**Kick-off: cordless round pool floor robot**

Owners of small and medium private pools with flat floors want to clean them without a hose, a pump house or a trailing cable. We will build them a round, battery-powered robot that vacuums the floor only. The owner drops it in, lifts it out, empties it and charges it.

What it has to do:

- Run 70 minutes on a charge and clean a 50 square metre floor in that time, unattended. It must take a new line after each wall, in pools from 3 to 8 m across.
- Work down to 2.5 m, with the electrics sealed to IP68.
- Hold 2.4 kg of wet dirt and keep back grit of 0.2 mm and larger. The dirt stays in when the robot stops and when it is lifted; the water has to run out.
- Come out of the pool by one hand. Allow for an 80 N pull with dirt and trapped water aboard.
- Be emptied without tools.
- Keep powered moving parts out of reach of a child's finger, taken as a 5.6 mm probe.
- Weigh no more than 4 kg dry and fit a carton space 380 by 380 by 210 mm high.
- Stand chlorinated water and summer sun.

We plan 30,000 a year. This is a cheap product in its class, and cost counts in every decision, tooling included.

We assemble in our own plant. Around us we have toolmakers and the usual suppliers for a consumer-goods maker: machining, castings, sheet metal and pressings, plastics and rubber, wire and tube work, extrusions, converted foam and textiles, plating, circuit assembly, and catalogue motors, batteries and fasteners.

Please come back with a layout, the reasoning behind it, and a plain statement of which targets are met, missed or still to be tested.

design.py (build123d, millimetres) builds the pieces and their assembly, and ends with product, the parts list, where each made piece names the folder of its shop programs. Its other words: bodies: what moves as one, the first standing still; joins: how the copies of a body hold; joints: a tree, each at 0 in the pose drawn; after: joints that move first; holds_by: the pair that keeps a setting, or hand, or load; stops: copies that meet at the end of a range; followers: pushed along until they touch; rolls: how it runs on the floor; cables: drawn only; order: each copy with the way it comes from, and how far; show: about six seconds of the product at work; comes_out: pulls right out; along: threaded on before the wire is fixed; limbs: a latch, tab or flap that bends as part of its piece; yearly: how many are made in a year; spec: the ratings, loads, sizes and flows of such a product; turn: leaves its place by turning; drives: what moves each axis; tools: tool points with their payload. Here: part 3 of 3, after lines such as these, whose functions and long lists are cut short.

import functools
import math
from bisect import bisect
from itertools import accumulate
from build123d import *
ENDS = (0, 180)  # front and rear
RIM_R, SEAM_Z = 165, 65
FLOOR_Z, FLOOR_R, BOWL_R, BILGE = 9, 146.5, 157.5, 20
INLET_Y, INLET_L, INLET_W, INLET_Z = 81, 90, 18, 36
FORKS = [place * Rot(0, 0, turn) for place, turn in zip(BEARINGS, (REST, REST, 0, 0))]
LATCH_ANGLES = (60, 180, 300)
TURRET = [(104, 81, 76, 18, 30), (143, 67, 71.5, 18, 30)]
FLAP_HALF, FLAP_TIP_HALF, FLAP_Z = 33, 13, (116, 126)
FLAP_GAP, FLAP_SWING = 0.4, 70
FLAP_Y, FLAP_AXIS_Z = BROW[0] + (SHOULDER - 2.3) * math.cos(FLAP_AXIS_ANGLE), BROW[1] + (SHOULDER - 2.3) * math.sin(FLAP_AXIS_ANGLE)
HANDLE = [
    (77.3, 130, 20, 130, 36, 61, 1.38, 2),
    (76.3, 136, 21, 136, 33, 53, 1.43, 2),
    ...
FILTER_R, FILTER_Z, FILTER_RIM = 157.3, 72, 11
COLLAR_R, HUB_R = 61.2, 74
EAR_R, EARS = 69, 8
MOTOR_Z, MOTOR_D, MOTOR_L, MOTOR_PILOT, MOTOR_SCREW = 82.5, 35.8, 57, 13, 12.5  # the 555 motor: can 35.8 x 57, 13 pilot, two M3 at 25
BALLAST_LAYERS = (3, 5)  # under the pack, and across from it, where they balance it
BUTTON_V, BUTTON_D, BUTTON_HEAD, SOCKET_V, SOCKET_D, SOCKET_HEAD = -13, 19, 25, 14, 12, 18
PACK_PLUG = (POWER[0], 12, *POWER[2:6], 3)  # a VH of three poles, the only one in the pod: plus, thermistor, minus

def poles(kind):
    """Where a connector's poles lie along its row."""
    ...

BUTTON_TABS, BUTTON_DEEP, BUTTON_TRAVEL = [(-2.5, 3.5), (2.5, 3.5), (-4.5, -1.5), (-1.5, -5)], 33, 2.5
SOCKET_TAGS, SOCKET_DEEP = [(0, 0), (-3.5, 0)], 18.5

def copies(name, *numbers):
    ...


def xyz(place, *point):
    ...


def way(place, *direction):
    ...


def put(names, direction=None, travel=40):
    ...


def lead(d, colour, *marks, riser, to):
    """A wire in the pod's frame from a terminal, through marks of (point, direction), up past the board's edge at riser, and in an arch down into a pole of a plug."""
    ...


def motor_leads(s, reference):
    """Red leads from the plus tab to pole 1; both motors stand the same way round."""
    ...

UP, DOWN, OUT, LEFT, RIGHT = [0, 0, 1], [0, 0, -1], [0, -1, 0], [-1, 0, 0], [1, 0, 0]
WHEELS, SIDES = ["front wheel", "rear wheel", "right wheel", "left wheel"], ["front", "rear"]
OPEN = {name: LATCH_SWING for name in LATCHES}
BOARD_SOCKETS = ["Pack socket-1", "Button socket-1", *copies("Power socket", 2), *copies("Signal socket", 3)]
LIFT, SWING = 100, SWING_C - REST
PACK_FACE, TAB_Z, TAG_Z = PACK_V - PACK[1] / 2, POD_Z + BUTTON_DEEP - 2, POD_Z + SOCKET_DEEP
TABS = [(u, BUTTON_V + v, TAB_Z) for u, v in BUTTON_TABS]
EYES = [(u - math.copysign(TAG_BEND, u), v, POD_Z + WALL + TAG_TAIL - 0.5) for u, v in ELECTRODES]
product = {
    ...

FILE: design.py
    "rolls": {"along": [0, -1, 0], "wheels": [[name, f"Wheel-{k}"] for k, name in enumerate(WHEELS, 1)]},
    # Pack rail: 10.8 V (9.3 to 12.6) from the 3S pack on J1, through the 5 A fuse and the latching button on J2, which cuts both motors; 2.2 A running, one motor at a time.
    # Logic rail: 3.3 V 20 mA from the regulator U2, for the controller U1, the accelerometer U3 and the buzzer. D4 feeds it from the button and D3 from the charger, so it is live whenever the pack charges.
    # Charge rail: 12.6 V 1 A from the CC-CV charger on J5, through the back-to-back switches Q4 and Q5. They are off unless U1 finds the pack at 0 to 45 C and the charger under 13 V,
    # and U1 opens them once a second to see that the plug is still in.
    # Front motor: J3, switched by Q1. Rear motor: J4, switched by Q2. Both return through the shunt R1; 0.75 mm2 wires, 10 A plugs.
    # Thermistor: the middle pole of J1; it returns on the pack's minus. Light ring of the button, which also shows charge and faults: J7, switched by Q3. Water electrodes: J8, from their solder tags.
    # All plugs go in from above, in the open cup. Only the motors' leads reach the cover; they run up from the motors' far ends, so they slacken as it is lifted, and reach to a lift of 110.
    "cables": [
        *[lead(1.8, colour, ((u, PACK_FACE, MOTOR_Z - 3), OUT), riser=None, to=("J1", pole)) for colour, u, pole in zip(("red", "white", "black"), poles(PACK_PLUG), (1, 2, 3))],
        *[lead(1.8, "red", (tab, [s, 0, 0]), ((s * 9, -10.5, TAB_Z), (s, -0.15, 0)), riser=(s * 17, -11.5), to=("J2", pole)) for tab, s, pole in zip(TABS, (-1, 1), (1, 2))],
        lead(1.2, "blue", (TABS[2], LEFT), ((-11, -14.5, TAB_Z), LEFT), riser=(-18, -14.5), to=("J7", 1)),
        lead(1.2, "black", (TABS[3], LEFT), ((-10, -17.5, TAB_Z), LEFT), riser=(-16.5, -17.3), to=("J7", 2)),
        *[lead(1.4, colour, ((u, SOCKET_V + v, TAG_Z), UP), (mark, LEFT), riser=riser, to=("J5", pole))
          for colour, (u, v), mark, riser, pole in zip(("red", "black"), SOCKET_TAGS, ((-9, 5.5, 43), (-10.5, 7.8, 40)), ((-16.4, 7), (-17.5, 10)), (1, 2))],
        lead(1.2, "yellow", (EYES[0], UP), ((-3, 2, 31), RIGHT), ((13, -9, 33), (0.3, -1, 0.2)), riser=(16.5, -17.3), to=("J8", 1)),
        lead(1.2, "yellow", (EYES[1], UP), ((15, -6, 30), (0.3, -1, 0.2)), riser=(18, -14.5), to=("J8", 2)),
        *motor_leads(-1, "J3"), *motor_leads(1, "J4"),
    ],
    "order": [
        *[{"group": f"motor {k}", "steps": [put(f"Motor plate-{k}"), put([f"Motor-{k}", f"Motor shaft-{k}"], DOWN), put(copies("Motor screw", 2 * k - 1, 2 * k), UP, 10)]} for k in (1, 2)],
        {"group": "drive", "steps": [
            put("Pod cover-1"), put(copies("Shaft seal", 1, 2), DOWN, 25), put(copies("Shaft seal", 3, 4), DOWN, 25), put("@motor 1", DOWN, 45), put("@motor 2", DOWN, 45), put(copies("Plate screw", 6), DOWN, 20)]},
        {"group": "board", "steps": [put("Controller-1"), put(BOARD_SOCKETS, UP, 20)]},
        {"group": "pod", "steps": [
            put("Pod cup-1"), put(["Switch gasket-1", "Socket gasket-1", *copies("Electrode seal", 2)], DOWN, 10), put(["Switch-1", "Button-1"], DOWN), put("Charge socket-1", DOWN), put(copies("Electrode", 2), DOWN, 15),
            put(["Switch nut-1", "Socket nut-1"], UP, 80), put(copies("Solder tag", 2), UP, 80), put(copies("Electrode nut", 2), UP, 80),  # the tags come soldered to their leads
            put("Port cap-1", DOWN, 15), put("Tether screw-1", DOWN, 15),
            *[put(copy, UP, 80) for copy in copies("Ballast plate", sum(BALLAST_LAYERS))],
            put(["Cradle-1", "Ballast clamp-1"], UP, 70), put(copies("Ballast screw", 4), UP, 80), put("Desiccant-1", UP, 70), put("@board", UP, 50), put(copies("Board screw", 4), UP, 50),
            put("Battery pack-1", UP, 70), put("Battery pad-1", UP, 10), put([*copies("Signal plug", 3), "Pack plug-1", "Button plug-1"], UP), put("O-ring-1", UP, 10),
            put(copies("Power plug", 2), UP), put("@drive", UP, 80), put(copies("Pod screw", EARS), UP, 20)]},  # the motors' plugs go in with the drive held over the rim
        *[{"group": f"{side} outlet", "steps": [put(f"Outlet flap-{k}"), *[put(f"Flap pin-{2 * k - (s > 0)}", way(Rot(0, 0, a), s, 0, 0), 15) for s in (1, -1)]]} for k, (side, a) in enumerate(zip(SIDES, ENDS), 1)],
        {"group": "turret", "steps": [  # once the handle is on, it lies upside down, so that the flaps' pins stay in their seats until the head is screwed to it
            put("Turret-1"), put("Grip-1", UP, 30), put("Handle-1", UP, 60), put(copies("Handle screw", 4), DOWN),
            *[{"put": [f"@{side} outlet"], "turn": {"at": xyz(Rot(0, 0, a), 0, -FLAP_Y, FLAP_AXIS_Z), "axis": way(Rot(0, 0, a), -1, 0, 0), "angle": 55},
               "path": [[0, 0, -4], xyz(Rot(0, 0, a), 0, 5, -1), xyz(Rot(0, 0, a), 0, 30, -2), [0, 0, -40]]} for side, a in zip(SIDES, ENDS)]]},
        {"group": "pumps", "steps": [
            put("@pod"), put("Lid-1", UP, 60), put("Pump casing-1", UP), put(copies("Post screw", 4), UP), put(copies("Impeller", 2), UP), put(copies("Impeller nut", 2), UP, 30),
            put("Pump cover-1", UP, 15), put(copies("Pump screw", 6), UP, 15)]},
        {"group": "head", "steps": [put("@turret"), put("@pumps", DOWN), put(copies("Turret screw", 4), DOWN, 130)]},
        *[{"group": name, "steps": [put(f"Fork-{k}"), put(f"Wheel-{k}", DOWN), put(f"Axle-{k}", way(place, 1, 0, 0))]} for k, (name, place) in enumerate(zip(WHEELS, FORKS), 1)],
        *[{"group": f"screen {k}", "steps": [put(f"Drain mesh-{k}"), put(f"Drain screen-{k}", UP, 5)]} for k in (1, 2)],  # the meshes come out of the mould already in place
        {"group": "filter", "steps": [put("Filter mesh-1"), put("Filter tray-1", UP, 15)]},
        put("Bowl-1"), put(copies("Drain valve", 2), DOWN, 15), *[put(f"@screen {k}", UP, 60) for k in (1, 2)], put(copies("Drain screw", 4), UP, 60),
        put(copies("Inlet flap", 2), UP), put(copies("Clamp strip", 2), UP), put(copies("Clamp screw", 4), UP, 45), put(copies("Scraper", 2), DOWN, 20),
        *[step for k, (name, place) in enumerate(zip(WHEELS, FORKS), 1) for step in (put(f"@{name}", DOWN, 70), put(f"Fork clip-{k}", way(place, 0, 1, 0), 13))],
        put(copies("Steering stop", 2), UP, 25), put(copies("Stop screw", 2), UP, 25),
        put("@filter", UP, 20), put("@head", UP, LIFT),
        *[step for k, a in enumerate(LATCH_ANGLES, 1) for step in (put(f"Latch-{k}", UP, 45), put(f"Latch pin-{k}", way(Rot(0, 0, a), 1, 0, 0), 70))],
    ],
    "show": [
        {"move": {"button": BUTTON_TRAVEL}, "seconds": 0.3},
        {"move": {"rear pump": 720, "rear outlet": FLAP_SWING, "front inlet": 60, "rear inlet": 60, "front steering": SWING}, "seconds": 0.6},  # the leading fork swings to its stop
        {"move": {"rear pump": 3600, "roll": 400}, "seconds": 1.8, "steady": True},
        {"move": {"rear outlet": 0, "front pump": 720, "front outlet": FLAP_SWING, "front steering": 0, "rear steering": SWING}, "seconds": 0.8},
        {"move": {"front pump": 3600, "roll": 0}, "seconds": 1.8, "steady": True},
        {"move": {"front outlet": 0, "front inlet": 0, "rear inlet": 0, "rear steering": 0, "button": 0}, "seconds": 0.5},
        {"move": OPEN, "seconds": 0.6},
        {"move": {"lid": LIFT}, "seconds": 0.8},
    ],
    "spec": {
        "size": [2 * RIM_R, 2 * RIM_R, None], "grams": 3500, "volts": 10.8, "watts": 25, "ip": 68, "run_hours": 70 / 60,
        "flows": [
            flow for side, s in zip(SIDES, (-1, 1)) for flow in (
                {"of": "water", "bar": 0.03, "in": [0, s * INLET_Y, FLOOR_Z + 5], "out": [HUB_R + 10, 0, SEAM_Z - 10], "open": {f"{side} inlet": 60}, "shut": {f"{side} inlet": 0}, "bore": 12},
                {"of": "water", "bar": 0.05, "in": [HUB_R + 10, 0, FILTER_Z + 10], "out": [0, s * (TURRET[1][1] - 2), FLAP_Z[1]], "open": {f"{side} outlet": FLAP_SWING}, "bore": 6})],
        "loads": [
            {"on": "Handle-1", "newtons": 80, "way": UP, "at": [0, 0, HANDLE[-1][1]]},  # lifted out full of water; the hand bears on the grip, and that on the handle
            {"in": "Pod cup-1", "bar": 0.25}],  # 2.5 m deep, so the pressure acts from outside
    },
}
